**Kick-off: robot seventh-axis track**

Our customers tend long rows of machines with robots that stand still. They want two robots to share one line and hand work to each other. We need a floor-standing linear track with two carriages, one for each robot. Each robot's controller runs its carriage as an extra axis. Expect 30 tracks a year, at a middle price.

**Robots**
- Each weighs up to 200 kg with its load and tilts its foot with up to 2 kN m.
- The foot takes four M12 screws on a 210 mm square, with 18 H7 locating bores at two opposite corners.
- The foot stands 1.0 to 1.35 m above the floor.

**Motion**
- 1 m/s, reached within 0.6 s.
- At least 4.5 m of travel for each carriage while the other is parked at its end.
- Taught stations repeat within 0.05 mm, approached from either side.
- A carriage that runs away at full speed must be caught, at the track's ends and between the carriages.

**Site**
- The floor strip is 11 m by 1.05 m, moving parts included. The floor is up to 15 mm out of level.
- Apart from the robots, nothing stands above 1.65 m.
- No piece brought in is longer than 3.5 m or heavier than 500 kg.
- Indoors and dry, with dust and light swarf falling. Guideways and drive should be shielded, and lubricated while running.

**Services**
- The robot cabinets supply 400 V three-phase servo power and 24 V.
- Each robot needs a signal cable and a 20 mm power cable that may not bend tighter than 100 mm radius.
- Each carriage needs a raised, rimmed surface of at least 450 x 300 mm for 10 kg of the customer's gripper valves.

Processes and suppliers are open.

The designer's answer:

**What two robots ask of one track**

1. **Loads.** I estimate a carriage with its equipment at 210 kg, so 410 kg moves. I size for 2 m/s², which reaches 1 m/s in 0.5 s. That takes 410 x 2 = 820 N, or about 920 N with drag. The robot's 2 kN m matters more to the guides than its weight does.

**Getting 5 m of travel through a 3.5 m door**

2. **Three bed sections of 3 m, on three tables.** The stand is 8,820 long. Taking off two home distances of 100, two carriages of 1,573, a buffer of 80 and a stopping distance of 235 leaves 5,160 mm of travel. Two sections would leave 2,160. A bed in one piece would be 9 m long and weigh about 645 kg. One welded section weighs about 215 kg (beams 112, seats 62, the rest 41), and a table about 280 kg.

3. **Joints that the carriage cannot feel.** Four rails of 2,240 a side put no rail joint on a bed splice. One 500 mm rack followed by eight of 1,000 does the same for the rack. Flanges with M12 screws and a dowel join the sections outside the beams, where a key can reach.

**Driving two carriages on one line**

4. **Rack and pinion.** A 50 mm ball screw only 4.5 m long, clamped at both ends, whips below 680 rpm. With a 40 mm lead it would have to turn at 1,500. A fixed rack has no such limit, and both carriages can use it.

5. **Gearing.** The pinion has 40 teeth at 10 mm pitch, so it moves 400 mm a turn. 1 m/s is 150 rpm, and 20:1 brings the motor to its rated 3,000 rpm. There is no speed in reserve.
   - Needed: 920 N x 0.0637 m / (20 x 0.92) = 3.2 N m, or about 4.5 with the rotor's own inertia (estimate). The 1.5 kW servo gives 4.77.
   - The reducer's 260 N m limits the force to 260 / 0.0637 = 4,080 N. Over 28 mm of shared face at module 3 that is 49 MPa, or about 120 MPa at the tooth root with a form factor of 2.4. Nitrided 42CrMo4 carries that, as its root endures over 200 MPa.

6. **The motor stands upright.** Reducer and motor are 352 mm long. Laid across the 452 mm carriage plate, they would block the way of the robot's cables. Upright they reach 1,492 mm. The price is a post behind the robot that its program must avoid. The drive plate slides 3 mm in slots against a push screw, which sets the mesh at the tightest place of the travel.

**A bed that stays straight under a leaning robot**

7. **Guides.** Two size 30 profile rails lie 390 apart. Four of a carriage's six blocks surround the robot, 320 apart along the track. The robot's moment loads a block with 2,000 / 0.32 / 2 = 3.1 kN along the track, or 2.6 kN across it. Leaning toward a corner makes 4.0 kN, or about 5 with the weight. The blocks are rated at 38 kN.

8. **Beams of 140 x 80 x 6 tube, held at most 856 mm apart.** With 3.6 kN on each of two blocks in one span, a beam sags about 0.06 mm (F a (3L² - 4a²) / 24EI, a = 268, I = 6.0 million mm⁴). Each support has an M16 jack screw to set height and two M12 studs to clamp it, so the bed is straightened on site and not by the welder.

9. **Seats milled after welding.** Bars of 25 mm are welded on and milled to 20, with shoulders 4 mm high. Rails and rack are pushed against the shoulders, which keeps the rack parallel to its rail.

10. **Robot seat.** A welded frame 75 high carries a 25 mm plate with the M12 threads and two locating sleeves. The robot's face lies 1,220 above the floor, and the bumper arms pass under the plate with 12 mm to spare.

**Eight cables and a loop that needs room**

11. **Cable chain, 45 x 100 inside, radius 125.** The eight cables with their gaps take 96 of the 100 mm. The radius clears the power cable's 100. Each chain is fixed 2,629 from its end of the stand. At home its loop passes through a notch in the end plate and stands about 345 beyond it. About 170 mm of the lower run then hangs past its trough on the links' own stops.

12. **Plugs.** Terminal boxes in the middle trough have their sockets underneath. The four M23 sockets of a box are keyed differently; its two M12 sockets for the switches are alike, so their plugs must be marked. A junction box behind each robot ends its two cables.

**Catching a runaway**

13. **Three layers.** Software limits come first, then switches, then shock absorbers at the ends and buffers between the carriages. A quick stop takes 95 mm with its delay.
   - Outward, the limit switch trips about 100 before the shock absorbers, which leaves only some 5 to spare; this is to be tested.
   - Inward, a photoelectric sensor trips 235 before contact, which covers both carriages stopping (190).
   - A carriage at 1 m/s carries 205 J, and about 300 J with its rotor. A drive that still pushes adds 4,080 N x 0.05 m, which makes 504 J. Two polyurethane buffers of 50 mm would take only 300, so each end has two hydraulic shock absorbers with 50 mm stroke, which take 600 J. The two middle buffers take 1,400 J.
   - The shock absorbers reach 80 mm inward from the end plates, so spacers hold these plates 30 mm off the bed. Flat against it, they would cost 60 mm of travel. At full stroke the flag's blade stays 21 mm clear of the end plate.

**Swarf and oil**

14. **Half covers and a pump on each carriage.** Folded covers reach over the rails and leave the middle open for the carriage. They end 8 mm short of the rack, which stays open from above. At the mesh, the carriage plate above and a guard round the pinions give some shelter. Seven metering valves feed six blocks and a felt pinion that oils the rack.

**Making thirty a year**

Thirty tracks do not pay for casting tools, so the shapes suit saw, laser, plasma, press brake and mill.
- Tables, beams, ties and posts: sawn S235 tube, welded and painted.
- Flanges, end plates, flags, pump brackets and switch plates: cut S355 plate.
- Covers, trays, troughs and pans: folded DC01, 1.9 mm.
- Carriage plates: plasma-cut S235, milled all over, with both block seats in one set-up.
- Pinion: turned, hobbed, broached, nitrided, then ground in the bore true to its teeth.
- Bought: rails, blocks, racks, servos, reducers, chains, pumps, switches, buffers, shock absorbers, levelling feet, boxes and plugs.

**Assembly**

1. Bolt the tables together and level them; fit pads and studs.
2. Lower the bed sections over the studs, splice, level and clamp them.
3. Slide in the trays; add the troughs.
4. Screw down rails and racks; set the rack joints with a gauge rack, then ream and dowel. Fit the terminal boxes and the chains' fixed brackets.
5. Run the blocks on from the open ends and bolt on the carriage plates.
6. Lower in each drive and set its mesh.
7. Fit junction boxes, bumpers, robot seats, chains, cables and pans.
8. Screw the end plates on over their spacers and clamp the shock absorbers in them, with a nut on each side of the plate; fit covers, pumps, flags and switches.
9. Let the floor brackets down and anchor them.

For service, a drive lifts out upward as one unit, and covers come off singly. The two covers behind the switches have a screw under the switch plate, so that plate comes off first.

**Check against the brief**

- 200 kg and 2 kN m: met by the guides, with about 5 of 38 kN on a block; the whole structure's stiffness is to be tested.
- Robot foot pattern: met, four M12 on 210 mm and 18 mm sleeves at two opposite corners. Height: met, 1,220 mm.
- 1 m/s within 0.6 s: met by calculation, 0.5 s, with about 6% of rated torque spare. Mass and inertia are estimates, but speeding up may draw 13.3 A, about three times the rated 4.5.
- Travel 4.5 m: met, up to 5.16 m, where the spacing sensor trips. The chain's upper run then hangs free over about 2.8 m, which is to be tested.
- Repeat within 0.05 mm from either side: **missed**. The reducer's 3 arcmin alone gives 0.056 mm at the pinion. Approached from one side only, it is to be tested. A linear scale on the bed, read by each carriage, must close the position loop, and its lead needs a wider chain, since this one has only 4 mm left. Whether the robots' controllers can read the scale is still to be checked.
- Runaway between carriages: met on the buffers' energy: 2 x 300 J, plus 4,080 N x 0.08 m if both drives still push, is 926 of their 1,400 J; the bumper frames are to be tested. At the ends: met on the shock absorbers' energy, even if the drive still pushes: 300 J plus 4,080 N x 0.05 m is 504 of their 600 J, which leaves 96 J for an error in the estimated mass. The end plates are to be tested.
- Strip 11 x 1.05 m: met, 9.9 m with both carriages on their shock absorbers, and 927 mm over the floor brackets.
- Height 1.65 m: met, 1,492 mm.
- Floor 15 mm out: met. The feet extend 30 mm, and the floor brackets drop 40 where 36 is needed.
- Pieces 3.5 m and 500 kg: met, 3.0 m and about 280 kg.
- Shielding: met for the rails, **missed** for the rack, which needs regular cleaning. A fixed strip over the rack has to be worked out, thin enough to pass under the carriage plate; pinions, strikers and oil tubes must clear it. Lubrication while running: met.
- Cable bends: met in the chain, 125 mm; the power cable's bends into its two boxes are to be tested.
- Supply and extra axis: met on voltage, with 400 V servos and the rest on 24 V, except the encoders, whose 5 V the cabinets must also supply. Whether the robots' controllers can run this servo and its encoder is not shown; the buyer must name their types.
- Valve surface: met, 520 x 336 mm inside the rim. Its 10 kg put under 5 MPa into the two posts, even in a stop at 10 m/s².
- Middle price: not costed; bought parts and welding have to be priced before release.

The scale with its wider chain and the rack's strip are still missing from the model that follows. Both hold up its release.

design.py (build123d, millimetres) builds the pieces and their assembly, and ends with product, the parts list, where each made piece names the folder of its shop programs. Its other words: bodies: what moves as one, the first standing still; joins: how the copies of a body hold; joints: a tree, each at 0 in the pose drawn; stops: copies that meet at the end of a range; loops: pins that close a linkage; couples: gears, screws, belts and cables; followers: pushed along until they touch; cables: drawn only; order: each copy with the way it comes from, and how far; show: about six seconds of the product at work; carries: the load of its use; yearly: how many are made in a year; spec: the ratings, loads, sizes and flows of such a product; drives: what moves each axis; tools: tool points with their payload. Part 1 of 3:

FILE: design.py
"""Robot seventh-axis track: a 9 m bed on three welded tables, with two rack-driven carriages.

y runs along the track from the stand's near end; the rack lies at -x, pumps and switches at +x.
On a carriage, s is measured from its outer (chain) end toward the other carriage.
"""
import math
from collections import defaultdict

from build123d import *


# Sheet and plate: the nearest inch stock for metric plate
T2, T3, T5, T6, T10, T12, T16, T20 = 1.9, 3.04, 4.76, 6.35, 9.53, 12.7, 15.88, 19.05
BEND_R = {T2: 4, T3: 4, T5: 9, T6: 8}
PITCH = {4: 0.7, 5: 0.8, 6: 1, 8: 1.25, 10: 1.5, 12: 1.75, 16: 2}
CLEAR = {4: 4.5, 5: 5.5, 6: 6.6, 8: 9, 10: 11, 12: 13.5}
COARSE = {12: 14.5, 16: 18.5}  # ISO 273, where welded pieces meet
LEAD_IN, VENT_D, DOWEL_D, DOWEL_L, DOWEL_HOLE = 0.5, 5, 8, 30, 7.97

# Bed
SECTION, SECTIONS, BED_START = 3000, 3, -90
BED_MID = BED_START + SECTIONS * SECTION / 2
BRACKET_PITCH = 856
STATIONS = [k * BRACKET_PITCH for k in (-1.5, -0.5, 0.5, 1.5)]  # from a section's middle
SEAT_TOP, SEAT_STOCK, SEAT_T = 1050, 25, 20
SEAT_GAP = 1  # at a splice
SHOULDER_H, RELIEF_X, RELIEF_H = 4, -139, 3  # datum edges for rails, rack and blocks; room under the pinions
BEAM_X, BEAM_W, BEAM_H = 195, 80, 140
BEAM_WALL = 6
BEAM_L, BEAM_OUT, BEAM_Z = SECTION - 2 * T16, BEAM_X + BEAM_W / 2, SEAT_TOP - SEAT_T - BEAM_H / 2
RAIL_SEAT_W, RACK_SEAT_W, RACK_SEAT_X = 40, 90, -170
SEAT_THREAD, SEAT_DRILL = 13, 15
TIE_W, TIE_H, TIE_WALL, TIE_TOP, TIE_L = 80, 40, 5, 938, 2 * BEAM_X - BEAM_W
FLANGE_OUT, SPLICE_X, SPLICE_Z = 298, 268, (BEAM_Z - 42, BEAM_Z + 42)
SPLICE_DOWEL = (285, 941)
RIB_L, RIB_W = 60, 58
END_W, END_BOTTOM, END_TOP, NOTCH_W, END_CHAMFER = 600, 872, 1143, 260, 5
END_GAP, END_SPACER_D = 30, 40  # the end plates stand off the bed, to give the shock absorbers length
BUFFER_L, BUFFER_STUD, BUFFER_X, BUFFER_Z = 80, 32, 156, 1106
ABSORBER_D, ABSORBER_BODY, ABSORBER_STROKE, ABSORBER_FLATS, ABSORBER_NUT_T = 33, (-110, 20), 50, 41, 10  # body: from the end plate's inner face
STRIKER_W, STRIKER_H, STRIKER_R, STRIKER_HOLES, STRIKER_THREAD, STRIKER_DRILL = 62, 50, 15, 34, 13, 16

# Stand
STAND_W, STAND_TOP = 750, 803
STAND_WALL, LIGHT_WALL = 4, 3
LEG_W, LEG_D, LEG_BOTTOM = 80, 120, 120
LEG_X, LEG_L, CROSS_L = (STAND_W - LEG_W) / 2, STAND_TOP - LEG_BOTTOM, STAND_W - 2 * LEG_W
TOP_H, LOW_H, LOW_Z = 80, 60, 165
MID_BAY = BRACKET_PITCH - LEG_D
JOINT_BAY = (SECTION - MID_BAY) / 2 - 2 * LEG_D
END_BAY = JOINT_BAY + BED_START
TAB_W, TAB_H, TAB_X, TAB_HOLES, TAB_DROP = 100, 55, 130, 50, 33
FOOT_D, FOOT_H = 80, 150
SIDE_H, FLOOR_TOP, FLOOR_GAP, FLOOR_OUT = 110, 232, 21, 76
FLOOR_SLOTS, FLOOR_SLOT_L, FLOOR_SLOT_Z, FLOOR_SCREW_Z, ANCHOR_D, ANCHOR_X = 58, 74, 176, 168, 14, 50

# Pads and levelling brackets
PAD_L, PAD_W, PAD_R, PAD_BOLTS = 252, 140, 15, 180
PAD_X, PAD_Z = (STAND_W - PAD_W) / 2, STAND_TOP + T20
JOINT_PLATE_END = SECTION / 2 - STATIONS[-1]
BLOCK_L, BLOCK_W, JACK_X, STUDS, STUD_L, JACK_L = 136, 50, 275, 96, 100, 90
BRACKET_L, BRACKET_W, BRACKET_T, BRACKET_Z, BRACKET_CHAMFER, STUD_HOLE = 156, 80, 20, 863, 2, 18
GUSSET_W, GUSSET_H, GUSSET_TIP, GUSSET_FLAT = 80, 77, 27, 14

# Rails and blocks: size 30 profile guide, ISO 12090-1
RAIL_W, RAIL_H, RAIL_L, RAIL_PITCH, RAILS, RAIL_WEB = 28, 26, 2240, 80, 4, 14
GUIDE_W, GUIDE_L, GUIDE_BODY, GUIDE_H, GUIDE_GAP, GUIDE_HOLES = 60, 98, 70, 45, 6, 40
GUIDE_S, NIPPLE_Z, NIPPLE_L = (140, 800, 1120), 37, 10  # four blocks round the robot, two under the chain end

# Rack and pinions: module 3 helical, 10 mm transverse pitch
MODULE, TOOTH_PITCH, PRESSURE, BACKLASH, FELT_BACKLASH = 3, 10, 20, 0.04, 0.3
HELIX = math.degrees(math.acos(math.pi * MODULE / TOOTH_PITCH))
SLANT = math.tan(math.radians(HELIX))
FLANK = math.tan(math.radians(PRESSURE)) / math.cos(math.radians(HELIX))
RACK_L, RACK_W, RACK_H, RACK_X, RACK_HOLE_X, RACK_PITCH, RACK_PIN_END, RACK_WEB = 1000, 29, 29, -134, -151, 125, 35, 20
RACK_START, RACK_BACK = -50, RACK_X + MODULE - RACK_W
SHORT_RACK_L, RACKS = 500, 8  # a half length first, so that a whole one bridges each splice of the bed
RACK_JOINT = RACK_START + SHORT_RACK_L
TEETH, FACE, PINION_Z, PINION_L, HUB_D, SHAFT_D = 40, 30, 1051, 59, 60, 32
HUB_FILLET, HUB_CHAMFER = 2, 1
KEY_W, KEY_H, KEY_L, KEY_SEAT, KEYWAY, KEYWAY_R = 10, 8, 45, 11, 19.4, 0.5  # DIN 6885 A
PINION_R = TEETH * TOOTH_PITCH / math.tau
PINION_X = RACK_X + PINION_R
RETAINER_D, RETAINER_T = 44, 12
FELT_TEETH, FELT_FACE, FELT_S, FELT_WINDOW, HOLDER_HOLES, HOLDER_W = 18, 27, 712, 84, 72, 92
FELT_R = FELT_TEETH * TOOTH_PITCH / math.tau
FELT_X = RACK_X + FELT_R
GUARD_S, GUARD_L, GUARD_H, GUARD_END_H, GUARD_HOLES = 630, 300, 70, 66, 260
GUARD_OPEN_X, GUARD_WALL_X, GUARD_SCREW_X, GUARD_FLANGE_X = -122, 7, 25, 33

# Covers, tray and chain trough
COVER_L, COVER_GAP, COVER_TOP, COVER_BOTTOM, COVER_EDGE = SECTION / 2, 1, 1138, 987, 168
COVER_SCREW_Z, COVER_PITCH, TOP_SCREW_X, TOP_SCREWS, TOP_SCREW_END = 1010, 660, 205, 30, 25
STRIP_W, STRIP_L, ANGLE_L, ANGLE_H, ANGLE_T, ANGLE_SCREW_Z = 46, 76, 40 + END_GAP, 25, 4, 1123
TRAY_L, TRAY_W, TRAY_H, TRAY_LIP = SECTION - 4, 256, 68, 24
CHAIN_X, TROUGH_W, TROUGH_H, TROUGH_SHIFT = 38, 148, 64, 40
TRAY_SCREWS, TRAY_END_SCREWS = 40, TRAY_L / 2 - 15
END_SLOT_Y, END_SLOT_Z, END_SLOT = 30, (20, 48), (20, 7)
SOCKET_Y, SOCKET_WINDOW = 115, (116, 110)
TROUGH_FLOOR = TIE_TOP + 2 * T2

# Cable chain, 45 x 100 inside. It still has a lower run when its carriage has pushed the other one into the far shock absorbers.
LINK_P, LINK_H, LINK_W, LINK_IN, LINK_PIN, BAR_W, BAR_T, CHAIN_R, LINKS = 75, 62, 128, 100, 16, 25, 8.5, 125, 48
LINK_BEND, LINK_PLAY = 2 * math.asin(LINK_P / 2 / CHAIN_R), 0.2
CHAIN_LOW, CHAIN_HIGH, CHAIN_S = TROUGH_FLOOR + LINK_H / 2, 1247, -170
CHAIN_END_L, CHAIN_END_MID, CHAIN_END_HOLES = 100, 65, (70, 40)  # its end brackets, from the pin
CHAIN_FIXED = BED_START + SECTION / 2 + STATIONS[-1] - CHAIN_END_MID
LEAD_GAP = 2.5
LEADS = {"power": 12, "earth": 5, "encoder": 8, "brake": 7, "spacing": 5, "robot signals": 12, "pump": 7, "robot power": 20}
LANE_WIDTHS = [d + LEAD_GAP for d in LEADS.values()]
LANES = {name: (sum(LANE_WIDTHS[:k]) - sum(LANE_WIDTHS[k + 1:])) / 2 for k, name in enumerate(LEADS)}

POSE = {"A": 2290, "B": 2960}
# A loaded carriage and its rotor carry 300 J at full speed; the amplifier's quick stop takes 75 mm, after 20 mm of delay at most.
# Outward, the stroke ends at HOME, and the limit switch trips 100 before the shock absorbers.
# Inward, each carriage's spacing sensor trips 235 before the middle buffers, wherever the other one stands.
HOME, AT_BUFFERS = 100, BED_START - END_GAP + BUFFER_L + T6
SPEED, ACCELERATION, PAYLOAD = 1000, 2000, 200
DECK_L, DECK_W, DECK_T, DECK_R = 1200, 452, 25, 10
DATUM_X, DATUM_W = GUIDE_W / 2 - BEAM_X, 8  # the edge for the blocks on the rack's side
DECK_Z = SEAT_TOP + GUIDE_H
DECK_TOP = DECK_Z + DECK_T
COUNTERBORE, COUNTERSINK = {8: (14, 9), 12: (20, 13)}, {6: 13.44}
ROBOT_S, ROBOT_W, ROBOT_T, ROBOT_CHAMFER = 960, 400, 25, 25
ROBOT_HOLES, ROBOT_BORE, ROBOT_WINDOW, EYE_HOLES = 210, 80, 200, 330
SLEEVE_D, SLEEVE_BORE, SLEEVE_L, SLEEVE_SEAT, SLEEVE_PLAY = 18, 13, 11, 7, 0.03
RISER_SPAN, RISER_T, RISER_H, RISER_HOLES = 270, 30, 75, 120
RISER_DOWEL_D, RISER_DOWEL_PRESS, RISER_DOWEL_SLIP = 12, 11.97, 12.02
DRIVE_S = 570
DRIVE_WINDOW, MOUNT_W, MOUNT_L, MOUNT_T, MOUNT_R, MOUNT_HOLES, MESH_TRAVEL = 160, 184, 170, 20, 8, (158, 120), 3
PILOT_D, REDUCER_CIRCLE, MOTOR_CIRCLE, MOTOR_W, MOTOR_L, MOTOR_SHAFT, RATIO = 110, 130, 145, 130, 200, 22, 20
OUTPUT_L, SHOULDER_L, MOTOR_FLANGE_T = 88, 30, 12
NECK_D, HEAD_W, HEAD_Z, HEAD_T = 116, 142, 112, 40
REDUCER_H = HEAD_Z + HEAD_T
MOTOR_TORQUE, REDUCER_TORQUE, EFFICIENCY = 4.77, 260, 0.92  # N m
REDUCER_BACKLASH = 3  # arcmin
MOTOR_SOCKETS = {"power": (85, -30, 85), "brake": (85, 30, 85), "encoder": (85, 0, 168)}
MOTOR_PLUGS = {"power": "Motor plug", "brake": "Brake plug", "encoder": "Encoder plug"}  # each fits its own socket only
PLUG_L = 40
PUSH_W, PUSH_L, PUSH_H, PUSH_HOLES, PUSH_GAP, PUSH_SCREW = 20, 64, 20, 40, 10, 40
PUSH_X = PINION_X + MOUNT_W / 2 + PUSH_GAP + PUSH_W / 2
BUMPER_S, BUMPER_W, BUMPER_H, BUMPER_X, MID_BUFFER = 1560, 320, 80, 115, 80
AT_BUMPERS = 2 * (BED_MID - BUMPER_S - T12) - MID_BUFFER - HOME  # with the other carriage at home
SPACING_X, SPACING_OUT, SPACING_RANGE = 55, 15, 300
ARM_W, ARM_H, ARM_FOOT_S, ARM_FOOT_L, ARM_FOOT_W, ARM_HOLES = 30, 50, 1155, 84, 280, (150, 52)
ARM_L = BUMPER_S - ARM_FOOT_S + ARM_FOOT_L / 2 - 8
PAN_W, PAN_L, PAN_H, PAN_Z, PAN_S = 524, 340, 35, 1268, 115
POST, POST_X, POST_S, POST_FOOT_W, POST_FOOT_L, POST_HOLES = 40, 120, 150, 56, 104, 78
PAN_BAR_W, PAN_BAR_L, PAN_HOLES = 50, 236, 200
POST_L = PAN_Z - DECK_TOP - 2 * T6
SHELF_W, SHELF_L, SHELF_S, STRUTS, STRUT_W, STRUT_LEAN = 184, 225, -52.5, 160, 20, 45
CHAIN_FOOT_W, CHAIN_FOOT_L, CHAIN_FOOT_S, CHAIN_FOOT_HOLES = 246, 32, 17, 218
SHELF_TOP = CHAIN_HIGH - LINK_H / 2 - T3
STRUT_H = SHELF_TOP - DECK_TOP - 2 * T6
ANCHOR_W, ANCHOR_L, ANCHOR_H, ANCHOR_S = LINK_W + 14, 104, 68, -113
CLAMP_S, DECK_CLAMP_S, CLAMP_W, CLAMP_L, CLAMP_H, CLAMP_HOLES = -20, 295, 132, 20, 48, 116
CLAMP_Z = CHAIN_HIGH - SHELF_TOP
PUMP_S = {"A": 405, "B": 480}
PUMP_X, PUMP_Z, PUMP_EARS, PUMP_EAR_T, PUMP_EAR_Z, PUMP_KNOB_Z = 125, 1315, 150, 6, 38, 85
PUMP_OUTLET_Z, PUMP_CORD_Y, PUMP_PORT_L, PUMP_NOTCH = 10, -48, 14, 120
PUMP_LID, PUMP_HEAD, PUMP_TANK = (140, 200, 20), (102, 150, 110), (112, 176, 155)
PUMP_BRACKET_L, PUMP_BRACKET_H, PUMP_FOOT, PUMP_FOOT_X = 176, 246, 38, 25
PUMP_HOLES = PUMP_S["B"] - PUMP_S["A"]
OILER_X, OILER_S, OILER_HOLES, OILER_PITCH, OILER_H, OIL_SLOT_X, OIL_SLOT = -125, 345, 132, 16, 42, -70, (142, 36)
OIL_VALVES = 2 * len(GUIDE_S) + 1
JUNCTION_X, JUNCTION_S, JUNCTION, JUNCTION_HOLES, JUNCTION_ENTRY_Z = 84, 685, (104, 140, 76), 90, 45
JUNCTION_LANES, JUNCTION_GLAND_L, EARTH_BOSS = {"robot signals": -22, "robot power": 22}, 24, 8
ROBOT_SOCKETS, ROBOT_INSERT = {"robot signals": -32, "robot power": 22}, 44
TERMINAL_BOX, BOX_WALL, TERMINALS_Y, EARTH_GLAND, INSERT_Z = (132, 460, 58), 3, 200, (50, -85, -14), 12
CABINET_SOCKETS = {"controls": (0, -150), "encoder": (-25, -85), "robot signals": (25, -85), "power": (0, 150)}  # M23
SENSOR_SOCKETS = [(-46, -150), (46, -150)]  # M12
ENTRY_SEAL, ENTRY_L = (104, 28), 14
HEAVY_SOCKET_Y, HEAVY_FLANGE, HEAVY_SOCKET, HEAVY_INSERT = 85, (113, 43, 4), (93, 43, 29), (78, 34)  # size 16 B
DECK_CLIPS, LEAD_HOLE_S, LEAD_HOLE_D = [(45, 470), (45, 795), (-15, 1155)], 375, 20
TIE_CLIP_X, CLIP_REACH, CLIP_BORE, CLIP_T = 105, 15, 14, 1.5
EARTH_S, BOND_X, LUG_L, LUG_H, LUG_T = 95, -20, 14, 16, 1.5

# Flag and switches
FLAG_S, FLAG_L, FLAG_HOLES, FLAG_X, FLAG_BLOCK_W, FLAG_BLOCK_H = 65, 60, 36, 147, 30, 27
FLAG_DROP_X, FLAG_TIP_X, FLAG_Z = 246, 320, 1113
BLADE_X, BLADE_LEAD, RAMP_X, RAMP_ROOT, RAMP_L, RAMP_ANGLE = 266, 50, 303, 55, 56, 30
SPACER_D, SPACER_L, SWITCH_SCREW_Y, SWITCH_SCREW_Z = 14, 9, (8, 90), 962
SWITCH_X = BEAM_OUT + SPACER_L + T5
SWITCH_PLATE_Y, SWITCH_PLATE_Z = (-6, 108), (950, 1064)
LIMIT_Y, LIMIT_Z, LIMIT_BODY, LIMIT_HOLES, LIMIT_THREAD = 20, 990, (42, 40, 69), (30.2, 58.7), 15
LEVER_X, LEVER_Z, LEVER_L = 53, 80, 60
PROX_X, PROX_Y, PROX_TOP, PROX_D, PROX_L, PROX_TAB_Z, PROX_TAB_W, PROX_NUT_T = 279, 90, 1108, 18, 55, 1084, 36, 4

UP = (Align.CENTER, Align.CENTER, Align.MIN)
DOWN = (Align.CENTER, Align.CENTER, Align.MAX)


# ---------------------------------------------------------------- Shared sketches and features

def grid(across, along, x=0, y=0):
    """The corners of a rectangular hole pattern; a zero side gives a pair."""
    return sorted({(x + i * across / 2, y + j * along / 2) for i in (-1, 1) for j in (-1, 1)})


def row(count, pitch):
    return [(k - (count - 1) / 2) * pitch for k in range(count)]


def on_circle(diameter):
    return grid(diameter / math.sqrt(2), diameter / math.sqrt(2))


def bent_section(t, *points):
    """The section of a sheet whose middle plane runs through the points."""
    line = [Vector(p) for p in points]
    ways = [(b - a).normalized() for a, b in zip(line, line[1:])]
    lefts = [Vector(-w.Y, w.X) * t / 2 for w in ways]
    shifts = [lefts[0], *((a + b) / (1 + a.dot(b) / a.dot(a)) for a, b in zip(lefts, lefts[1:])), lefts[-1]]
    with BuildSketch() as section:
        Polygon(*(p - s for p, s in zip(line, shifts)), *[p + s for p, s in zip(line, shifts)][::-1], align=None)
        for p, s, a, b in zip(line[1:], shifts[1:], ways, ways[1:]):
            inward = s * a.cross(b).Z
            for corner, radius in ((p + inward, BEND_R[t]), (p - inward, BEND_R[t] + t)):
                fillet(section.vertices().sort_by_distance(corner)[0], radius)
    return section.sketch


def tube(plane, w, h, wall, length, vent=None, vent_along=0):
    """A hollow section about the origin, square to the plane; vent is the middle of the wall that gets a vent hole."""
    with BuildPart() as part:
        with BuildSketch(plane):
            RectangleRounded(w, h, 2 * wall)
            RectangleRounded(w - 2 * wall, h - 2 * wall, wall, mode=Mode.SUBTRACT)
        extrude(amount=length / 2, both=True)
        if vent:
            with Locations(Plane(plane.z_dir * vent_along + vent, z_dir=vent)):
                Hole(VENT_D / 2, wall + 1)
    return part.part


def plate(w, length, t, radius, *holes):
    """A plate on z = 0 with round corners; each hole set is (diameter, points)."""
    with BuildPart() as part:
        with BuildSketch():
            RectangleRounded(w, length, radius)
        extrude(amount=t)
        for d, points in holes:
            with Locations(*points):
                Hole(d / 2)
    return part.part


def outline_plate(t, *corners):
    with BuildPart() as part:
        with BuildSketch():
            Polygon(*corners, align=None)
        extrude(amount=t)
    return part.part


def tapped_hole(d, thread_depth, drill_depth):
    """What drill and tap take out of a blind hole, down from z = 0."""
    core = (d - PITCH[d]) / 2
    return turned((0, 0), (0, -drill_depth - 0.6 * core), (core, -drill_depth), (core, -thread_depth), (d / 2, -thread_depth), (d / 2, 0))


def helical_gear(teeth, face, backlash):
    """Left-hand involute teeth from z = 0, where one tooth points along +x."""
    r, angle = teeth * TOOTH_PITCH / math.tau, math.atan(FLANK)
    base, root, tip = r * math.cos(angle), r - 1.25 * MODULE, r + MODULE
    start = max(base, root)

    def flank_point(radius, tooth, side):
        roll = math.acos(min(base / radius, 1))
        half = (TOOTH_PITCH / 2 - backlash) / (2 * r) + (FLANK - angle) - (math.tan(roll) - roll)
        turn = tooth * math.tau / teeth + side * half
        return radius * math.cos(turn), radius * math.sin(turn)

    with BuildSketch() as profile:
        with BuildLine():
            for k in range(teeth):
                for side in (-1, 1):
                    Spline(*(flank_point(start + (tip - start) * i / 4, k, side) for i in range(5)))
                    if start > root:
                        Line(flank_point(root, k, side), flank_point(start, k, side))
                RadiusArc(flank_point(tip, k, -1), flank_point(tip, k, 1), -tip)
                RadiusArc(flank_point(root, k, 1), flank_point(root, k + 1, -1), -root)
        make_face()
    return Solid.extrude_linear_with_rotation(profile.face(), (0, 0, 0), (0, 0, face), -math.degrees(face * SLANT / r))


# ---------------------------------------------------------------- Stand

def make_leg():
    return tube(Plane.XY, LEG_W, LEG_D, STAND_WALL, LEG_L, (-LEG_W / 2, 0, 0), LOW_Z - LEG_BOTTOM - LEG_L / 2)


def top_rail(length):
    return tube(Plane.XZ, LEG_W, TOP_H, STAND_WALL, length, (0, 0, -TOP_H / 2))


def stringer(length):
    return tube(Plane.XZ, LEG_W, LOW_H, LIGHT_WALL, length, (0, 0, -LOW_H / 2))


def make_end_top_rail():
    return top_rail(END_BAY)


def make_middle_top_rail():
    return top_rail(MID_BAY)


def make_joint_top_rail():
    return top_rail(JOINT_BAY)


def make_end_stringer():
    return stringer(END_BAY)


def make_middle_stringer():
    return stringer(MID_BAY)


def make_joint_stringer():
    return stringer(JOINT_BAY)


def make_top_cross_tube():
    return tube(Plane.YZ, LEG_D, TOP_H, STAND_WALL, CROSS_L, (0, 0, -TOP_H / 2))


def make_low_cross_tube():
    return tube(Plane.YZ, LEG_D, LOW_H, LIGHT_WALL, CROSS_L, (0, 0, -LOW_H / 2))


PAD_HOLES = grid(0, PAD_BOLTS, x=LEG_X - PAD_X)


def make_top_plate():
    return plate(PAD_W, PAD_L, T20, 2 * STAND_WALL, (16, PAD_HOLES))


def make_joint_top_plate():
    """Runs on to the table's end, where it closes the leg."""
    with BuildPart() as part:
        with BuildSketch():
            with Locations((0, -PAD_L / 2)):
                RectangleRounded(PAD_W, PAD_L / 2 + JOINT_PLATE_END, 2 * STAND_WALL, align=(Align.CENTER, Align.MIN))
        extrude(amount=T20)
        with Locations(*PAD_HOLES):
            Hole(16 / 2)
    return part.part


def make_leg_plate():
    return plate(LEG_W, LEG_D, T16, 2 * STAND_WALL, (16, [(0, 0)]))


def make_side_plate():
    return plate(LEG_D, SIDE_H, T12, 2, (8, grid(FLOOR_SLOTS, 0, y=FLOOR_SCREW_Z - FLOOR_TOP + SIDE_H / 2)))


def make_joining_tab():
    with BuildPart() as part:
        with BuildSketch(Plane.YZ):
            add(bent_section(T6, (T6 / 2, -TAB_H), (T6 / 2, -T6 / 2), (TAB_H, -T6 / 2)))
        extrude(amount=TAB_W / 2, both=True)
        with Locations(Plane.XZ), Locations(*grid(TAB_HOLES, 0, y=-TAB_DROP)):
            Hole(COARSE[12] / 2)
    return part.part


def make_floor_bracket():
    """Slides down in its slots to be anchored once the stand is level."""
    with BuildPart() as part:
        with BuildSketch(Plane.XZ):
            add(bent_section(T6, (T6 / 2, FLOOR_TOP - FLOOR_GAP), (T6 / 2, T6 / 2), (FLOOR_OUT, T6 / 2)))
        extrude(amount=LEG_D / 2, both=True)
        fillet(part.edges().filter_by(Axis.Z).group_by(Axis.X)[-1], 4)
        with BuildSketch(Plane.YZ):
            with Locations(*grid(FLOOR_SLOTS, 0, y=FLOOR_SLOT_Z - FLOOR_GAP)):
                SlotOverall(FLOOR_SLOT_L, CLEAR[8], rotation=90)
        extrude(amount=T6, mode=Mode.SUBTRACT)
        with Locations((ANCHOR_X, 0)):
            Hole(ANCHOR_D / 2)
    return part.part


def make_pad():
    """The two holes under its block let the tap run through."""
    return plate(PAD_W, PAD_L, T20, PAD_R, (COARSE[16], PAD_HOLES + grid(0, STUDS, x=JACK_X - PAD_X)))


def make_pad_block():
    return plate(BLOCK_W, BLOCK_L, T16, 5, (12, grid(0, STUDS)))


# ---------------------------------------------------------------- Bed

COVER_SCREWS = [half + y for half in row(2, COVER_L) for y in row(3, COVER_PITCH)]
RAIL_HOLES = row(RAIL_L // RAIL_PITCH, RAIL_PITCH)
RAIL_SHOULDER, RACK_SHOULDER = (BEAM_X - RAIL_SEAT_W / 2, BEAM_X - RAIL_W / 2), (RAIL_W / 2 - BEAM_X, RACK_BACK)


def make_beam():
    with BuildPart() as part:
        add(tube(Plane.XZ, BEAM_W, BEAM_H, BEAM_WALL, BEAM_L, (0, 0, -BEAM_H / 2)))
        with Locations(Plane.YZ.offset(BEAM_W / 2)), Locations(*((y, COVER_SCREW_Z - BEAM_Z) for y in COVER_SCREWS)):
            Hole(5 / 2, BEAM_WALL + 1)
    return part.part


def switch_beam(way):
    with BuildPart() as part:
        add(make_beam())
        with Locations(Plane.YZ.offset(BEAM_W / 2)):
            with Locations(*((way * (y - BED_START - SECTION / 2), SWITCH_SCREW_Z - BEAM_Z) for y in SWITCH_SCREW_Y)):
                Hole(6 / 2, BEAM_WALL + 1)
    return part.part


def make_near_switch_beam():
    return switch_beam(1)


def make_far_switch_beam():
    return switch_beam(-1)


def make_cross_tie():
    """Tapped for tray, cable clamp and chain bracket above, and for a clip or earth lug below."""
    with BuildPart() as part:
        add(tube(Plane.YZ, TIE_W, TIE_H, TIE_WALL, TIE_L))
        for d, points in ((5, grid(TRAY_SCREWS, 0) + grid(CLAMP_HOLES, 0)), (6, grid(*CHAIN_END_HOLES))):
            with Locations((CHAIN_X, 0, TIE_H / 2)), Locations(*points):
                Hole(d / 2, TIE_WALL + 1)
        with Locations((TIE_CLIP_X, 0, -TIE_H / 2)):
            Hole(5 / 2, TIE_WALL + 1)
    return part.part


def make_beam_flange():
    """Closes the beam, either way up, with its faced side (+z) out; its lug takes the splice screws and a dowel."""
    with BuildPart() as part:
        with BuildSketch() as outline:
            with Locations((-BEAM_W / 2, 0)):
                Rectangle(FLANGE_OUT - BEAM_X + BEAM_W / 2, BEAM_H, align=(Align.MIN, Align.CENTER))
            fillet(outline.vertices(), 8)
        extrude(amount=T16)
        with Locations(*((SPLICE_X - BEAM_X, z - BEAM_Z) for z in SPLICE_Z)):
            Hole(CLEAR[12] / 2)
        with Locations(*grid(0, 2 * (SPLICE_DOWEL[1] - BEAM_Z), x=SPLICE_DOWEL[0] - BEAM_X)):
            Hole(DOWEL_HOLE / 2)
    return part.part


def make_flange_rib():
    return outline_plate(T10, (6, 0), (RIB_W, 0), (RIB_W, 10), (10, RIB_L), (0, RIB_L), (0, 6))


def make_bracket_foot():
    with BuildPart() as part:
        Box(BRACKET_W, BRACKET_L, BRACKET_T, align=UP)
        chamfer(part.edges().filter_by(Axis.Y).group_by(Axis.Z)[-1].sort_by(Axis.X)[-1], BRACKET_CHAMFER)
        Hole(16 / 2)
        with Locations(*grid(0, STUDS)):
            Hole(STUD_HOLE / 2)
    return part.part


def make_gusset():
    return outline_plate(T10, (0, 0), (GUSSET_W, 0), (GUSSET_W, GUSSET_TIP), (GUSSET_FLAT, GUSSET_H), (0, GUSSET_H))


def seat(width, x, shoulder, rail_holes):
    """A flat bar about x with its seat on z = 0; shoulder: from where to where its datum rib stands."""
    with BuildPart() as part:
        with BuildSketch(Plane.XZ):
            Rectangle(width, SEAT_T, align=(Align.CENTER, Align.MAX))
            with Locations((shoulder[0] - x, 0)):
                Rectangle(shoulder[1] - shoulder[0], SHOULDER_H, align=Align.MIN)
        extrude(amount=(SECTION - SEAT_GAP) / 2, both=True)
        with Locations(*((math.copysign(BEAM_X, x) - x, y) for y in row(rail_holes, RAIL_PITCH))):
            add(tapped_hole(8, SEAT_THREAD, SEAT_DRILL), mode=Mode.SUBTRACT)
    return part.part


def rail_seat(rail_holes):
    return seat(RAIL_SEAT_W, BEAM_X, RAIL_SHOULDER, rail_holes)


def rack_seat(rail_holes, *more_dowels):
    """Its rib lies between the master rail and the rack's back, and keeps them parallel."""
    dowels = [*(RACK_JOINT + k * RACK_L + y for k in range(SECTION // RACK_L) for y in row(2, 2 * RACK_PIN_END)), *more_dowels]
    with BuildPart() as part:
        add(seat(RACK_SEAT_W, RACK_SEAT_X, RACK_SHOULDER, rail_holes))
        with Locations((RELIEF_X - RACK_SEAT_X, 0)):
            Box(RACK_SEAT_W, SECTION, RELIEF_H, align=(Align.MIN, Align.CENTER, Align.MAX), mode=Mode.SUBTRACT)
        with Locations((RACK_HOLE_X - RACK_SEAT_X, -BED_START - SECTION / 2)):
            with Locations(*((0, RACK_START + (k + 0.5) * RACK_PITCH) for k in range(SECTION // RACK_PITCH))):
                add(tapped_hole(8, SEAT_THREAD, SEAT_DRILL), mode=Mode.SUBTRACT)
            with Locations(*((0, y) for y in dowels)):  # reamed through each rack, once a gauge rack has set its joint
                Hole(DOWEL_HOLE / 2)
    return part.part


def make_end_rail_seat():
    return rail_seat(SECTION // RAIL_PITCH)


def make_middle_rail_seat():
    return rail_seat(SECTION // RAIL_PITCH + 1)


def make_end_rack_seat():
    return rack_seat(SECTION // RAIL_PITCH, RACK_START + RACK_PIN_END)


def make_middle_rack_seat():
    return rack_seat(SECTION // RAIL_PITCH + 1)


def make_end_plate():
    """The chain's loop passes through the notch at the end of the stroke."""
    with BuildPart() as part:
        with BuildSketch() as outline:
            Rectangle(END_W, END_TOP - END_BOTTOM, align=(Align.CENTER, Align.MIN))
            with Locations((0, TIE_TOP - END_BOTTOM)):
                Rectangle(NOTCH_W, END_TOP, align=(Align.CENTER, Align.MIN), mode=Mode.SUBTRACT)
            low, _, high = outline.vertices().group_by(Axis.Y)
            chamfer(low + high, END_CHAMFER)
            fillet(outline.vertices().group_by(Axis.Y)[2], 5)
        extrude(amount=T16)
        for d, x, z in [*((CLEAR[12], SPLICE_X, z) for z in SPLICE_Z), (ABSORBER_D + 0.5, BUFFER_X, BUFFER_Z),
                        *((5, TOP_SCREW_X + x, ANGLE_SCREW_Z) for x in row(2, TOP_SCREWS))]:
            with Locations(*grid(2 * x, 0, y=z - END_BOTTOM)):
                Hole(d / 2)
    return part.part


def make_right_cover():
    """Origin: on the beam's outer face, level with the cover's top. The notch at -y clears a beam flange."""
    with BuildPart() as part:
        with BuildSketch(Plane.XZ):
            add(bent_section(T2, (T2 / 2, COVER_BOTTOM - COVER_TOP), (T2 / 2, -T2 / 2), (COVER_EDGE - BEAM_OUT, -T2 / 2)))
        extrude(amount=(COVER_L - COVER_GAP) / 2, both=True)
        with BuildSketch(Plane.YZ):
            with Locations(*((y, COVER_SCREW_Z - COVER_TOP) for y in row(3, COVER_PITCH))):
                SlotOverall(20, CLEAR[5], rotation=90)
            with Locations((-COVER_L / 2, BEAM_Z - COVER_TOP)):
                RectangleRounded(2 * T16 + 14, BEAM_H + 8, 2)
        extrude(amount=T2, mode=Mode.SUBTRACT)
        with Locations(*grid(TOP_SCREWS, COVER_L - 2 * TOP_SCREW_END, x=TOP_SCREW_X - BEAM_OUT)):
            Hole(CLEAR[4] / 2)
    return part.part


def make_left_cover():
    with BuildPart() as part:
        mirror(make_right_cover(), about=Plane.XZ)
    return part.part


def make_cover_strip():
    return plate(STRIP_W, STRIP_L, T5, 3, (4, grid(TOP_SCREWS, 2 * TOP_SCREW_END)))


def make_cover_angle():
    with BuildPart() as part:
        with BuildSketch(Plane.YZ):
            Polygon((0, 0), (ANGLE_H, 0), (ANGLE_H, ANGLE_T), (ANGLE_T, ANGLE_T), (ANGLE_T, ANGLE_L), (0, ANGLE_L), align=None)
        extrude(amount=STRIP_W / 2, both=True)
        with Locations(Plane.XZ), Locations(*grid(TOP_SCREWS, 0, y=END_GAP + TOP_SCREW_END)):
            Hole(4 / 2)
        with Locations(*grid(TOP_SCREWS, 0, y=COVER_TOP - T2 - ANGLE_SCREW_Z)):
            Hole(CLEAR[5] / 2)
    return part.part


TIE_SCREWS = [p for y in STATIONS for p in grid(TRAY_SCREWS, 0, y=y)]
TIE_CLAMP_SCREWS = grid(CLAMP_HOLES, 2 * STATIONS[-1])
SOCKET_WINDOWS = [p for y in STATIONS[1:3] for p in grid(0, 2 * SOCKET_Y, y=y)]


def channel(section, x, screws, chain_ends=(), windows=()):
    """A folded channel of a section's length, screwed to the ties about x, with slots at its ends."""
    with BuildPart() as part:
        with BuildSketch(Plane.XZ):
            add(section)
        extrude(amount=TRAY_L / 2, both=True)
        with BuildSketch(), Locations((x, 0)):
            with Locations(*screws):
                Circle(CLEAR[5] / 2)
            for y in chain_ends:
                with Locations(*grid(*CHAIN_END_HOLES, y=y)):
                    Circle(CLEAR[6] / 2)
            for at in windows:  # for the terminal boxes' sockets
                with Locations(at):
                    RectangleRounded(*SOCKET_WINDOW, 5)
        extrude(amount=T2, mode=Mode.SUBTRACT)
        with BuildSketch(Plane.YZ):
            with Locations(*(p for z in END_SLOT_Z for p in grid(TRAY_L - 2 * END_SLOT_Y, 0, y=z))):
                SlotOverall(*END_SLOT)
        extrude(amount=TRAY_W, both=True, mode=Mode.SUBTRACT)
    return part.part


def make_tray():
    wall, lip, low, high = (TRAY_W - T2) / 2, TRAY_W / 2 + TRAY_LIP, T2 / 2, TRAY_H - T2 / 2
    section = bent_section(T2, (-lip, high), (-wall, high), (-wall, low), (wall, low), (wall, high), (lip, high))
    screws = TIE_SCREWS + TIE_CLAMP_SCREWS + grid(TRAY_SCREWS, 2 * TRAY_END_SCREWS)
    return channel(section, CHAIN_X, screws, (STATIONS[0], STATIONS[-1]), SOCKET_WINDOWS)


def trough(screws, **openings):
    wall = (TROUGH_W - T2) / 2
    with BuildPart() as part:
        add(channel(bent_section(T2, (-wall, TROUGH_H), (-wall, T2 / 2), (wall, T2 / 2), (wall, TROUGH_H)), 0, screws, **openings))
        fillet(part.edges().filter_by(Axis.X).group_by(Axis.Z)[-1], 12)
    return part.part


def make_chain_trough():
    """The middle length, with the cable clamps and terminal boxes."""
    return trough(TIE_SCREWS + TIE_CLAMP_SCREWS, windows=SOCKET_WINDOWS)


def make_end_trough():
    """Carries a chain's lower run, and ends within the end plate's notch at -y."""
    screws = TIE_SCREWS + grid(TRAY_SCREWS, 0, y=-TRAY_END_SCREWS)
    return trough([(x, y + TROUGH_SHIFT) for x, y in screws], chain_ends=[STATIONS[-1] + TROUGH_SHIFT])


def make_near_switch_plate():
    """Origin: on its outer face, abreast of the proximity switch, level with the underside of the tab."""
    (y0, y1), (z0, z1) = SWITCH_PLATE_Y, SWITCH_PLATE_Z
    face = Plane.YZ.shift_origin((0, -PROX_Y, -PROX_TAB_Z))
    with BuildPart() as part:
        with BuildSketch(Plane.XZ):
            add(bent_section(T5, (-T5 / 2, z0 - PROX_TAB_Z), (-T5 / 2, T5 / 2), (PROX_X - SWITCH_X + PROX_TAB_W / 2, T5 / 2)))
        extrude(amount=PROX_TAB_W / 2, both=True)
        with BuildSketch(face):
            Polygon((y0, z0), (y1, z0), (y1, z1), (y0, z1), align=None)
        extrude(amount=-T5)
        fillet(part.edges().filter_by(Axis.X).group_by(Axis.Y)[0] + part.edges().filter_by(Axis.Z).group_by(Axis.X)[-1], 4)
        with Locations((PROX_X - SWITCH_X, 0)):
            Hole((PROX_D + 0.5) / 2)
        with Locations(face):
            with Locations(*((y, SWITCH_SCREW_Z) for y in SWITCH_SCREW_Y), *grid(*LIMIT_HOLES, LIMIT_Y, LIMIT_Z + LIMIT_BODY[2] / 2)):
                Hole(CLEAR[6] / 2)
    return part.part


def make_far_switch_plate():
    with BuildPart() as part:
        mirror(make_near_switch_plate(), about=Plane.XZ)
    return part.part


def bush(outside, bore, length):
    with BuildPart() as part:
        Cylinder(outside / 2, length, align=UP)
        chamfer(part.edges().filter_by(GeomType.CIRCLE), LEAD_IN)
        Hole(bore / 2)
    return part.part


def make_spacer():
    return bush(SPACER_D, CLEAR[6], SPACER_L)


def make_end_spacer():
    return bush(END_SPACER_D, CLEAR[12], END_GAP)


# ---------------------------------------------------------------- Carriage

GUIDE_SCREWS = [p for s in GUIDE_S for x in (-BEAM_X, BEAM_X) for p in grid(GUIDE_HOLES, GUIDE_HOLES, x, s)]
RISER_SCREWS = grid(RISER_SPAN, RISER_HOLES) + grid(RISER_HOLES, RISER_SPAN)
RISER_DOWELS = grid(0, RISER_SPAN)
STRIKER_SCREWS = [x + dx for x in row(2, 2 * BUFFER_X) for dx in row(2, STRIKER_HOLES)]
SLEEVES = grid(ROBOT_HOLES, ROBOT_HOLES)[::3]
DECK_TAPS = {  # what they hold: thread, and (x, s)
    "riser": (12, [(x, ROBOT_S + s) for x, s in RISER_SCREWS]),
    "drive": (10, grid(*MOUNT_HOLES, PINION_X, DRIVE_S)),
    "push block": (8, grid(0, PUSH_HOLES, PUSH_X, DRIVE_S)),
    "bumper": (10, grid(*ARM_HOLES, 0, ARM_FOOT_S)),
    "posts": (8, grid(2 * POST_X, POST_HOLES, 0, POST_S)),
    "chain stand": (8, grid(CHAIN_FOOT_HOLES, 0, CHAIN_X, CHAIN_FOOT_S)),
    "pump": (8, sorted({p for s in PUMP_S.values() for p in grid(0, PUMP_HOLES, PUMP_X + PUMP_FOOT_X, s)})),
    "felt holder": (6, grid(HOLDER_HOLES, HOLDER_HOLES, FELT_X, FELT_S)),
    "flag": (6, grid(0, FLAG_HOLES, FLAG_X, FLAG_S)),
    "earth": (5, [(CHAIN_X + LANES["earth"], EARTH_S), (BOND_X, JUNCTION_S)]),
    "cable clamp": (5, grid(CLAMP_HOLES, 0, CHAIN_X, DECK_CLAMP_S)),
    "distributor": (5, grid(0, OILER_HOLES, OILER_X, OILER_S)),
    "junction box": (5, grid(0, JUNCTION_HOLES, JUNCTION_X, JUNCTION_S)),
    "guard": (5, grid(0, GUARD_HOLES, GUARD_SCREW_X, GUARD_S)),
    "clips": (5, DECK_CLIPS),
}


def make_carriage_plate_a():
    with BuildPart() as part:
        with BuildSketch():
            RectangleRounded(DECK_W, DECK_L, DECK_R, align=(Align.CENTER, Align.MIN))
            for d, at in ((DRIVE_WINDOW, (PINION_X, DRIVE_S)), (FELT_WINDOW, (FELT_X, FELT_S))):
                with Locations(at):
                    Circle(d / 2, mode=Mode.SUBTRACT)
            with Locations((0, ROBOT_S)):
                RectangleRounded(ROBOT_WINDOW, ROBOT_WINDOW, 30, mode=Mode.SUBTRACT)
            with Locations((OIL_SLOT_X, OILER_S)):
                SlotOverall(*OIL_SLOT, rotation=90, mode=Mode.SUBTRACT)
        extrude(amount=-DECK_T)
        with Locations((DATUM_X, 0, -DECK_T)):
            Box(DATUM_W, DECK_L, SHOULDER_H, align=(Align.MIN, Align.MIN, Align.MAX))
        with Locations(*((x, ROBOT_S + s) for x, s in RISER_DOWELS)):
            Hole(RISER_DOWEL_SLIP / 2)
        with Locations((CHAIN_X + LANES["spacing"], LEAD_HOLE_S)):
            Hole(LEAD_HOLE_D / 2)
        with Locations(Plane.XZ), Locations(*((x, BUFFER_Z - DECK_TOP) for x in STRIKER_SCREWS)):
            add(tapped_hole(6, STRIKER_THREAD, STRIKER_DRILL), mode=Mode.SUBTRACT)
        with Locations(*GUIDE_SCREWS):
            CounterBoreHole(CLEAR[8] / 2, COUNTERBORE[8][0] / 2, COUNTERBORE[8][1])
        for d, points in DECK_TAPS.values():
            with Locations(*points):
                Hole(d / 2)
    return part.part


def make_carriage_plate_b():
    with BuildPart() as part:
        mirror(make_carriage_plate_a(), about=Plane.XZ)
    return part.part


def make_striker():
    """Meets a shock absorber's whole head, and just passes between rack and cover."""
    with BuildPart() as part:
        add(plate(STRIKER_W, STRIKER_H, T6, STRIKER_R))
        with Locations(*((x, 0, T6) for x in row(2, STRIKER_HOLES))):
            CounterSinkHole(CLEAR[6] / 2, COUNTERSINK[6] / 2, counter_sink_angle=90)
    return part.part


def make_riser_bar():
    """Four are welded into a square frame, each butting against the next; two take dowels for the plates below and above."""
    with BuildPart() as part:
        with Locations((RISER_T / 2, 0)):
            Box(RISER_SPAN, RISER_T, RISER_H, align=UP)
        with Locations(*grid(RISER_HOLES, 0)):
            Hole(CLEAR[12] / 2)
        Hole(RISER_DOWEL_PRESS / 2)
    return part.part


def make_robot_plate():
    with BuildPart() as part:
        Box(ROBOT_W, ROBOT_W, ROBOT_T, align=DOWN)
        chamfer(part.edges().filter_by(Axis.Z), ROBOT_CHAMFER)
        Hole(ROBOT_BORE / 2)
        with Locations(*RISER_SCREWS):
            CounterBoreHole(CLEAR[12] / 2, COUNTERBORE[12][0] / 2, COUNTERBORE[12][1])
        with Locations(*grid(ROBOT_HOLES, ROBOT_HOLES)):
            Hole(12 / 2)
        with Locations(*RISER_DOWELS):
            Hole(RISER_DOWEL_SLIP / 2)
        with Locations(*SLEEVES):
            Hole(SLEEVE_D / 2, SLEEVE_SEAT)
        with Locations(*grid(EYE_HOLES, EYE_HOLES)):  # for lifting eyes
            Hole(8 / 2)
    return part.part


def make_locating_sleeve():
    """A slip fit in the plate and in the robot's foot, both 18 H7."""
    return bush(SLEEVE_D - SLEEVE_PLAY, SLEEVE_BORE, SLEEVE_L)


def make_drive_plate():
    """Takes the reducer's 110 H7 pilot, and slides in its slots to set the mesh at the tightest place of the travel."""
    with BuildPart() as part:
        with BuildSketch():
            RectangleRounded(MOUNT_W, MOUNT_L, MOUNT_R)
            with Locations(*grid(*MOUNT_HOLES)):
                SlotCenterToCenter(MESH_TRAVEL, CLEAR[10], mode=Mode.SUBTRACT)
        extrude(amount=-MOUNT_T)
        CounterSinkHole(PILOT_D / 2, PILOT_D / 2 + LEAD_IN, counter_sink_angle=90)
        with Locations(*on_circle(REDUCER_CIRCLE)):
            Hole(CLEAR[8] / 2)
    return part.part


def make_push_block():
    with BuildPart() as part:
        Box(PUSH_W, PUSH_L, PUSH_H, align=UP)
        with Locations(*grid(0, PUSH_HOLES)):
            Hole(CLEAR[8] / 2)
        with Locations(Plane.YZ), Locations((0, PUSH_H / 2)):
            Hole(8 / 2)
    return part.part


def make_pinion():
    with BuildPart() as part:
        add(helical_gear(TEETH, FACE, BACKLASH))
        Cylinder(HUB_D / 2, PINION_L, align=UP)
        chamfer(part.edges().sort_by(Axis.Z)[-1], HUB_CHAMFER)
        fillet(part.faces().filter_by(Plane.XY).sort_by(Axis.Z)[1].inner_wires().edges(), HUB_FILLET)
        with Locations((0, 0, PINION_L)):
            CounterSinkHole(SHAFT_D / 2, SHAFT_D / 2 + HUB_CHAMFER, counter_sink_angle=90)
        with BuildSketch():
            RectangleRounded(KEYWAY, KEY_W, KEYWAY_R, align=(Align.MIN, Align.CENTER))
        extrude(amount=PINION_L, mode=Mode.SUBTRACT)
    return part.part


def make_retainer():
    return bush(RETAINER_D, CLEAR[12], RETAINER_T)


def make_pinion_guard():
    """Hangs under the carriage plate round both pinions, open toward the rack."""
    corner, floor, end = T2 + BEND_R[T2] + 1, T2 / 2 - GUARD_H, (GUARD_L - T2) / 2
    with BuildPart() as part:
        with BuildSketch(Plane.XZ):
            add(bent_section(T2, (GUARD_OPEN_X, floor), (GUARD_WALL_X, floor), (GUARD_WALL_X, -T2 / 2), (GUARD_FLANGE_X, -T2 / 2)))
        extrude(amount=GUARD_L / 2 - corner, both=True)
        with BuildSketch(Plane.YZ.offset(GUARD_OPEN_X)):
            add(bent_section(T2, (-end, GUARD_END_H - GUARD_H), (-end, floor), (end, floor), (end, GUARD_END_H - GUARD_H)))
        extrude(amount=GUARD_WALL_X + T2 / 2 - corner - GUARD_OPEN_X)
        with Locations(*grid(0, GUARD_HOLES, x=GUARD_SCREW_X)):
            Hole(CLEAR[5] / 2)
    return part.part


def make_felt_holder():
    """Carries the felt pinion's axle, and closes its window."""
    return plate(HOLDER_W, HOLDER_W, T6, 4, (CLEAR[10], [(0, 0)]), (CLEAR[6], grid(HOLDER_HOLES, HOLDER_HOLES)))


def make_bumper_foot():
    return plate(ARM_FOOT_W, ARM_FOOT_L, T12, 4, (CLEAR[10], grid(*ARM_HOLES)))


def make_bumper_arm():
    with BuildPart() as part:
        add(tube(Plane.XZ, ARM_W, ARM_H, LIGHT_WALL, ARM_L))
        with Locations((0, 0, -ARM_H / 2)):  # for a cable clip
            Hole(5 / 2, LIGHT_WALL + 1)
    return part.part


def make_bumper_plate():
    return plate(BUMPER_W, BUMPER_H, T12, 3, (12, grid(2 * BUMPER_X, 0)), (PROX_D + 0.5, [(SPACING_X, 0)]))


def make_post_foot():
    return plate(POST_FOOT_W, POST_FOOT_L, T6, 4, (CLEAR[8], grid(0, POST_HOLES)))


def make_post():
    return tube(Plane.XY, POST, POST, LIGHT_WALL, POST_L, (0, POST / 2, 0))


def make_post_brace():
    return tube(Plane.YZ, POST, POST, LIGHT_WALL, 2 * POST_X - POST, (0, 0, -POST / 2))


def make_pan_bar():
    return plate(PAN_BAR_W, PAN_BAR_L, T6, 4, (5, grid(0, PAN_HOLES)))


def make_pan():
    """The raised plate over the carriage's chain end: a shallow tray with open corners."""
    corner = T2 + BEND_R[T2] + 1
    with BuildPart() as part:
        for plane, w, length in ((Plane.XZ, PAN_W, PAN_L), (Plane.YZ, PAN_L, PAN_W)):
            wall = (w - T2) / 2
            with BuildSketch(plane):
                add(bent_section(T2, (-wall, PAN_H), (-wall, T2 / 2), (wall, T2 / 2), (wall, PAN_H)))
            extrude(amount=length / 2 - corner, both=True)
        fillet(part.edges().group_by(Axis.Z)[-1].group_by(SortBy.LENGTH)[0], 4)
        with Locations(*grid(2 * POST_X, PAN_HOLES)):
            Hole(CLEAR[5] / 2)
    return part.part


def make_shelf_foot():
    return plate(CHAIN_FOOT_W, CHAIN_FOOT_L, T6, 4, (CLEAR[8], grid(CHAIN_FOOT_HOLES, 0)))


def make_shelf_strut():
    half = STRUT_W / 2
    return outline_plate(T10, (-half, 0), (half, 0), (half - STRUT_LEAN, STRUT_H), (-half - STRUT_LEAN, STRUT_H))


CHAIN_END_S = CHAIN_S + CHAIN_END_MID


def make_shelf():
    return plate(SHELF_W, SHELF_L, T6, 4, (6, grid(*CHAIN_END_HOLES, y=CHAIN_END_S - SHELF_S)), (5, grid(CLAMP_HOLES, 0, y=CLAMP_S - SHELF_S)))


def make_chain_anchor():
    wall = (ANCHOR_W - T3) / 2
    with BuildPart() as part:
        with BuildSketch(Plane.XZ):
            add(bent_section(T3, (-wall, ANCHOR_H), (-wall, T3 / 2), (wall, T3 / 2), (wall, ANCHOR_H)))
        extrude(amount=ANCHOR_L / 2, both=True)
        fillet(part.edges().filter_by(Axis.X).group_by(Axis.Z)[-1], 3)
        with Locations(*grid(*CHAIN_END_HOLES, y=CHAIN_END_S - ANCHOR_S)):
            Hole(CLEAR[6] / 2)
    return part.part

def make_pump_bracket():
    """Origin: on the carriage plate, in the face that the pump hangs on."""
    face = Plane.YZ.shift_origin((0, 0, PUMP_Z - DECK_TOP))
    with BuildPart() as part:
        with BuildSketch(Plane.XZ):
            add(bent_section(T5, (-T5 / 2, PUMP_BRACKET_H), (-T5 / 2, T5 / 2), (PUMP_FOOT, T5 / 2)))
        extrude(amount=PUMP_BRACKET_L / 2, both=True)
        with BuildSketch(face):  # clears outlet and gland
            RectangleRounded(PUMP_NOTCH, PUMP_NOTCH, 6, align=(Align.CENTER, Align.MIN))
        extrude(amount=-T5, mode=Mode.SUBTRACT)
        fillet(part.edges().filter_by(Axis.X).group_by(Axis.Z)[-1], 6)
        with Locations(*grid(0, PUMP_HOLES, x=PUMP_FOOT_X)):
            Hole(CLEAR[8] / 2)
        with Locations(face), Locations(*grid(PUMP_EARS, 0, y=PUMP_EAR_Z)):
            Hole(CLEAR[6] / 2)
    return part.part


def make_flag_block():
    with BuildPart() as part:
        Box(FLAG_BLOCK_W, FLAG_L, FLAG_BLOCK_H, align=UP)
        with Locations(*grid(0, FLAG_HOLES)):
            Hole(CLEAR[6] / 2)
    return part.part


def make_flag():
    """Reaches over the cover. Its blade damps the home switch; past the stroke its ramp presses the limit switch's roller under the blade."""
    drop, tip, blade = FLAG_DROP_X - FLAG_X, FLAG_TIP_X - FLAG_X, FLAG_Z - DECK_TOP - FLAG_BLOCK_H + T5 / 2
    root = Vector(-FLAG_L / 2 - RAMP_ROOT, blade)
    with BuildPart() as part:
        with BuildSketch(Plane.XZ):
            add(bent_section(T5, (-FLAG_BLOCK_W / 2, T5 / 2), (drop, T5 / 2), (drop, blade), (tip, blade)))
        extrude(amount=FLAG_L / 2, both=True)
        with Locations((tip, -FLAG_L / 2, blade)):
            Box(FLAG_TIP_X - BLADE_X, BLADE_LEAD, T5, align=(Align.MAX, Align.MAX, Align.CENTER))
        with BuildSketch(Plane.YZ.offset(tip)):
            add(bent_section(T5, root + Vector(-RAMP_L, 0).rotate(Axis.Z, -RAMP_ANGLE), root, (0, blade)))
        extrude(amount=RAMP_X - FLAG_TIP_X)
        fillet(part.edges().filter_by(Axis.Z).group_by(Axis.X)[-1], 3)
        with Locations(*grid(0, FLAG_HOLES)):
            Hole(CLEAR[6] / 2)
    return part.part


def make_far_flag():
    with BuildPart() as part:
        mirror(make_flag(), about=Plane.XZ)
    return part.part


# ---------------------------------------------------------------- Standard parts

CAP_HEAD = {5: (8.5, 4), 6: (10, 5), 8: (13, 6), 10: (16, 8), 12: (18, 10)}  # diameter, key
BUTTON_HEAD = {4: (7.6, 2.2, 2.5), 5: (9.5, 2.75, 3)}  # diameter, height, key
HEXAGON = {5: (8, 3.5, 4.7), 6: (10, 4, 5.2), 8: (13, 5.3, 6.8), 10: (16, 6.4, 8.4), 12: (18, 7.5, 10.8), 16: (24, 10, 14.8)}  # flats, head, nut
WASHER = {5: (5.3, 10, 0.6), 6: (6.4, 12, 1.6), 10: (10.5, 20, 2), 12: (13, 24, 2.5)}


def hexagon(flats, z0, z1):
    with BuildPart() as part:
        with BuildSketch(Plane.XY.offset(z0)):
            RegularPolygon(flats / 2, 6, major_radius=False)
        extrude(amount=z1 - z0)
    return part.part


def turned(*points):
    """A solid of revolution about z through (radius, z)."""
    with BuildPart() as part:
        with BuildSketch(Plane.XZ):
            Polygon(*points, align=None)
        revolve(axis=Axis.Z)
    return part.part


def make_cap_screw(d, length):
    head, key = CAP_HEAD[d]
    with BuildPart() as part:
        Cylinder(head / 2, d, align=UP)
        Cylinder(d / 2, length, align=DOWN)
        add(hexagon(key, 0.45 * d, d), mode=Mode.SUBTRACT)
    return part.part


def make_button_screw(d, length):
    head, h, key = BUTTON_HEAD[d]
    with BuildPart() as part:
        add(turned((0, -length), (d / 2, -length), (d / 2, 0), (head / 2, 0), (0.45 * head, 0.4 * h), (0.22 * head, h), (0, h)))
        add(hexagon(key, 0.3 * h, h), mode=Mode.SUBTRACT)
    return part.part


def make_countersunk_screw(d, length):
    head = COUNTERSINK[d]
    with BuildPart() as part:
        add(turned((0, -length), (d / 2, -length), (d / 2, (d - head) / 2), (head / 2, 0), (0, 0)))
        add(hexagon(4, -0.4 * d, 0), mode=Mode.SUBTRACT)
    return part.part


def make_bolt(d, length):
    with BuildPart() as part:
        add(hexagon(HEXAGON[d][0], 0, HEXAGON[d][1]))
        Cylinder(d / 2, length, align=DOWN)
    return part.part


def make_nut(d):
    with BuildPart() as part:
        add(hexagon(HEXAGON[d][0], 0, HEXAGON[d][2]))
        Hole(d / 2)
    return part.part


def make_lock_nut(d):
    flats, _, h = HEXAGON[d]
    with BuildPart() as part:
        add(hexagon(flats, 0, h))
        Cylinder(0.45 * flats, h + 0.3 * d, align=UP)
        Hole(d / 2)
    return part.part


def make_flange_nut():
    with BuildPart() as part:
        add(hexagon(18, 0, 12))
        Cylinder(13, 2.5, align=UP)
        Hole(12 / 2)
    return part.part



def make_washer(d):
    bore, outside, t = WASHER[d]
    return turned((bore / 2, 0), (outside / 2, 0), (outside / 2, t), (bore / 2, t))


def make_stud():
    with BuildPart() as part:
        Cylinder(12 / 2, STUD_L, align=DOWN)
    return part.part


def make_dowel(d):
    with BuildPart() as part:
        Cylinder(d / 2, DOWEL_L, align=UP)
        chamfer(part.edges().filter_by(GeomType.CIRCLE), d / 10)
    return part.part


def make_key():
    with BuildPart() as part:
        with BuildSketch(Plane.YZ):
            SlotOverall(KEY_L, KEY_W, rotation=90)
        extrude(amount=KEY_H)
    return part.part



def make_levelling_foot():
    with BuildPart() as part:
        add(turned((0, 0), (FOOT_D / 2, 0), (FOOT_D / 2, 9), (FOOT_D / 2 - 5, 14), (14, 24), (8, 24), (8, FOOT_H), (0, FOOT_H)))
        add(hexagon(24, 24, 44))
    return part.part


def make_buffer(d, length):
    with BuildPart() as part:
        Cylinder(d / 2, length, align=UP)
        fillet(part.edges().sort_by(Axis.Z)[-1], 8)
        Cylinder(12 / 2, BUFFER_STUD, align=DOWN)
    return part.part


def make_shock_absorber():
    """Origin: in the end plate's inner face. The rod is out; its head meets the body at the end of the stroke."""
    (back, front), r = ABSORBER_BODY, ABSORBER_D / 2
    head = front + ABSORBER_STROKE
    return turned((0, back), (r, back), (r, front), (5, front), (5, head), (12.5, head), (12.5, BUFFER_L), (0, BUFFER_L))


def make_absorber_nut():
    with BuildPart() as part:
        add(hexagon(ABSORBER_FLATS, 0, ABSORBER_NUT_T))
        Hole(ABSORBER_D / 2)
    return part.part


def rail_section(play):
    edge = RAIL_W / 2
    half = [(edge - 1, 0), (edge, 1), (edge, 7), (10, 11), (10, 15), (edge, 19), (edge, 22.5), (10.5, RAIL_H)]
    with BuildSketch() as section:
        Polygon(*half, *((-x, z) for x, z in half[::-1]), align=None)
        if play:
            offset(amount=play, kind=Kind.INTERSECTION)
    return section.sketch


def make_guide_rail():
    with BuildPart() as part:
        with BuildSketch(Plane.XZ):
            add(rail_section(0))
        extrude(amount=RAIL_L / 2, both=True)
        with Locations(*((0, y, RAIL_H) for y in RAIL_HOLES)):
            CounterBoreHole(CLEAR[8] / 2, 7, RAIL_H - RAIL_WEB, RAIL_H)
    return part.part
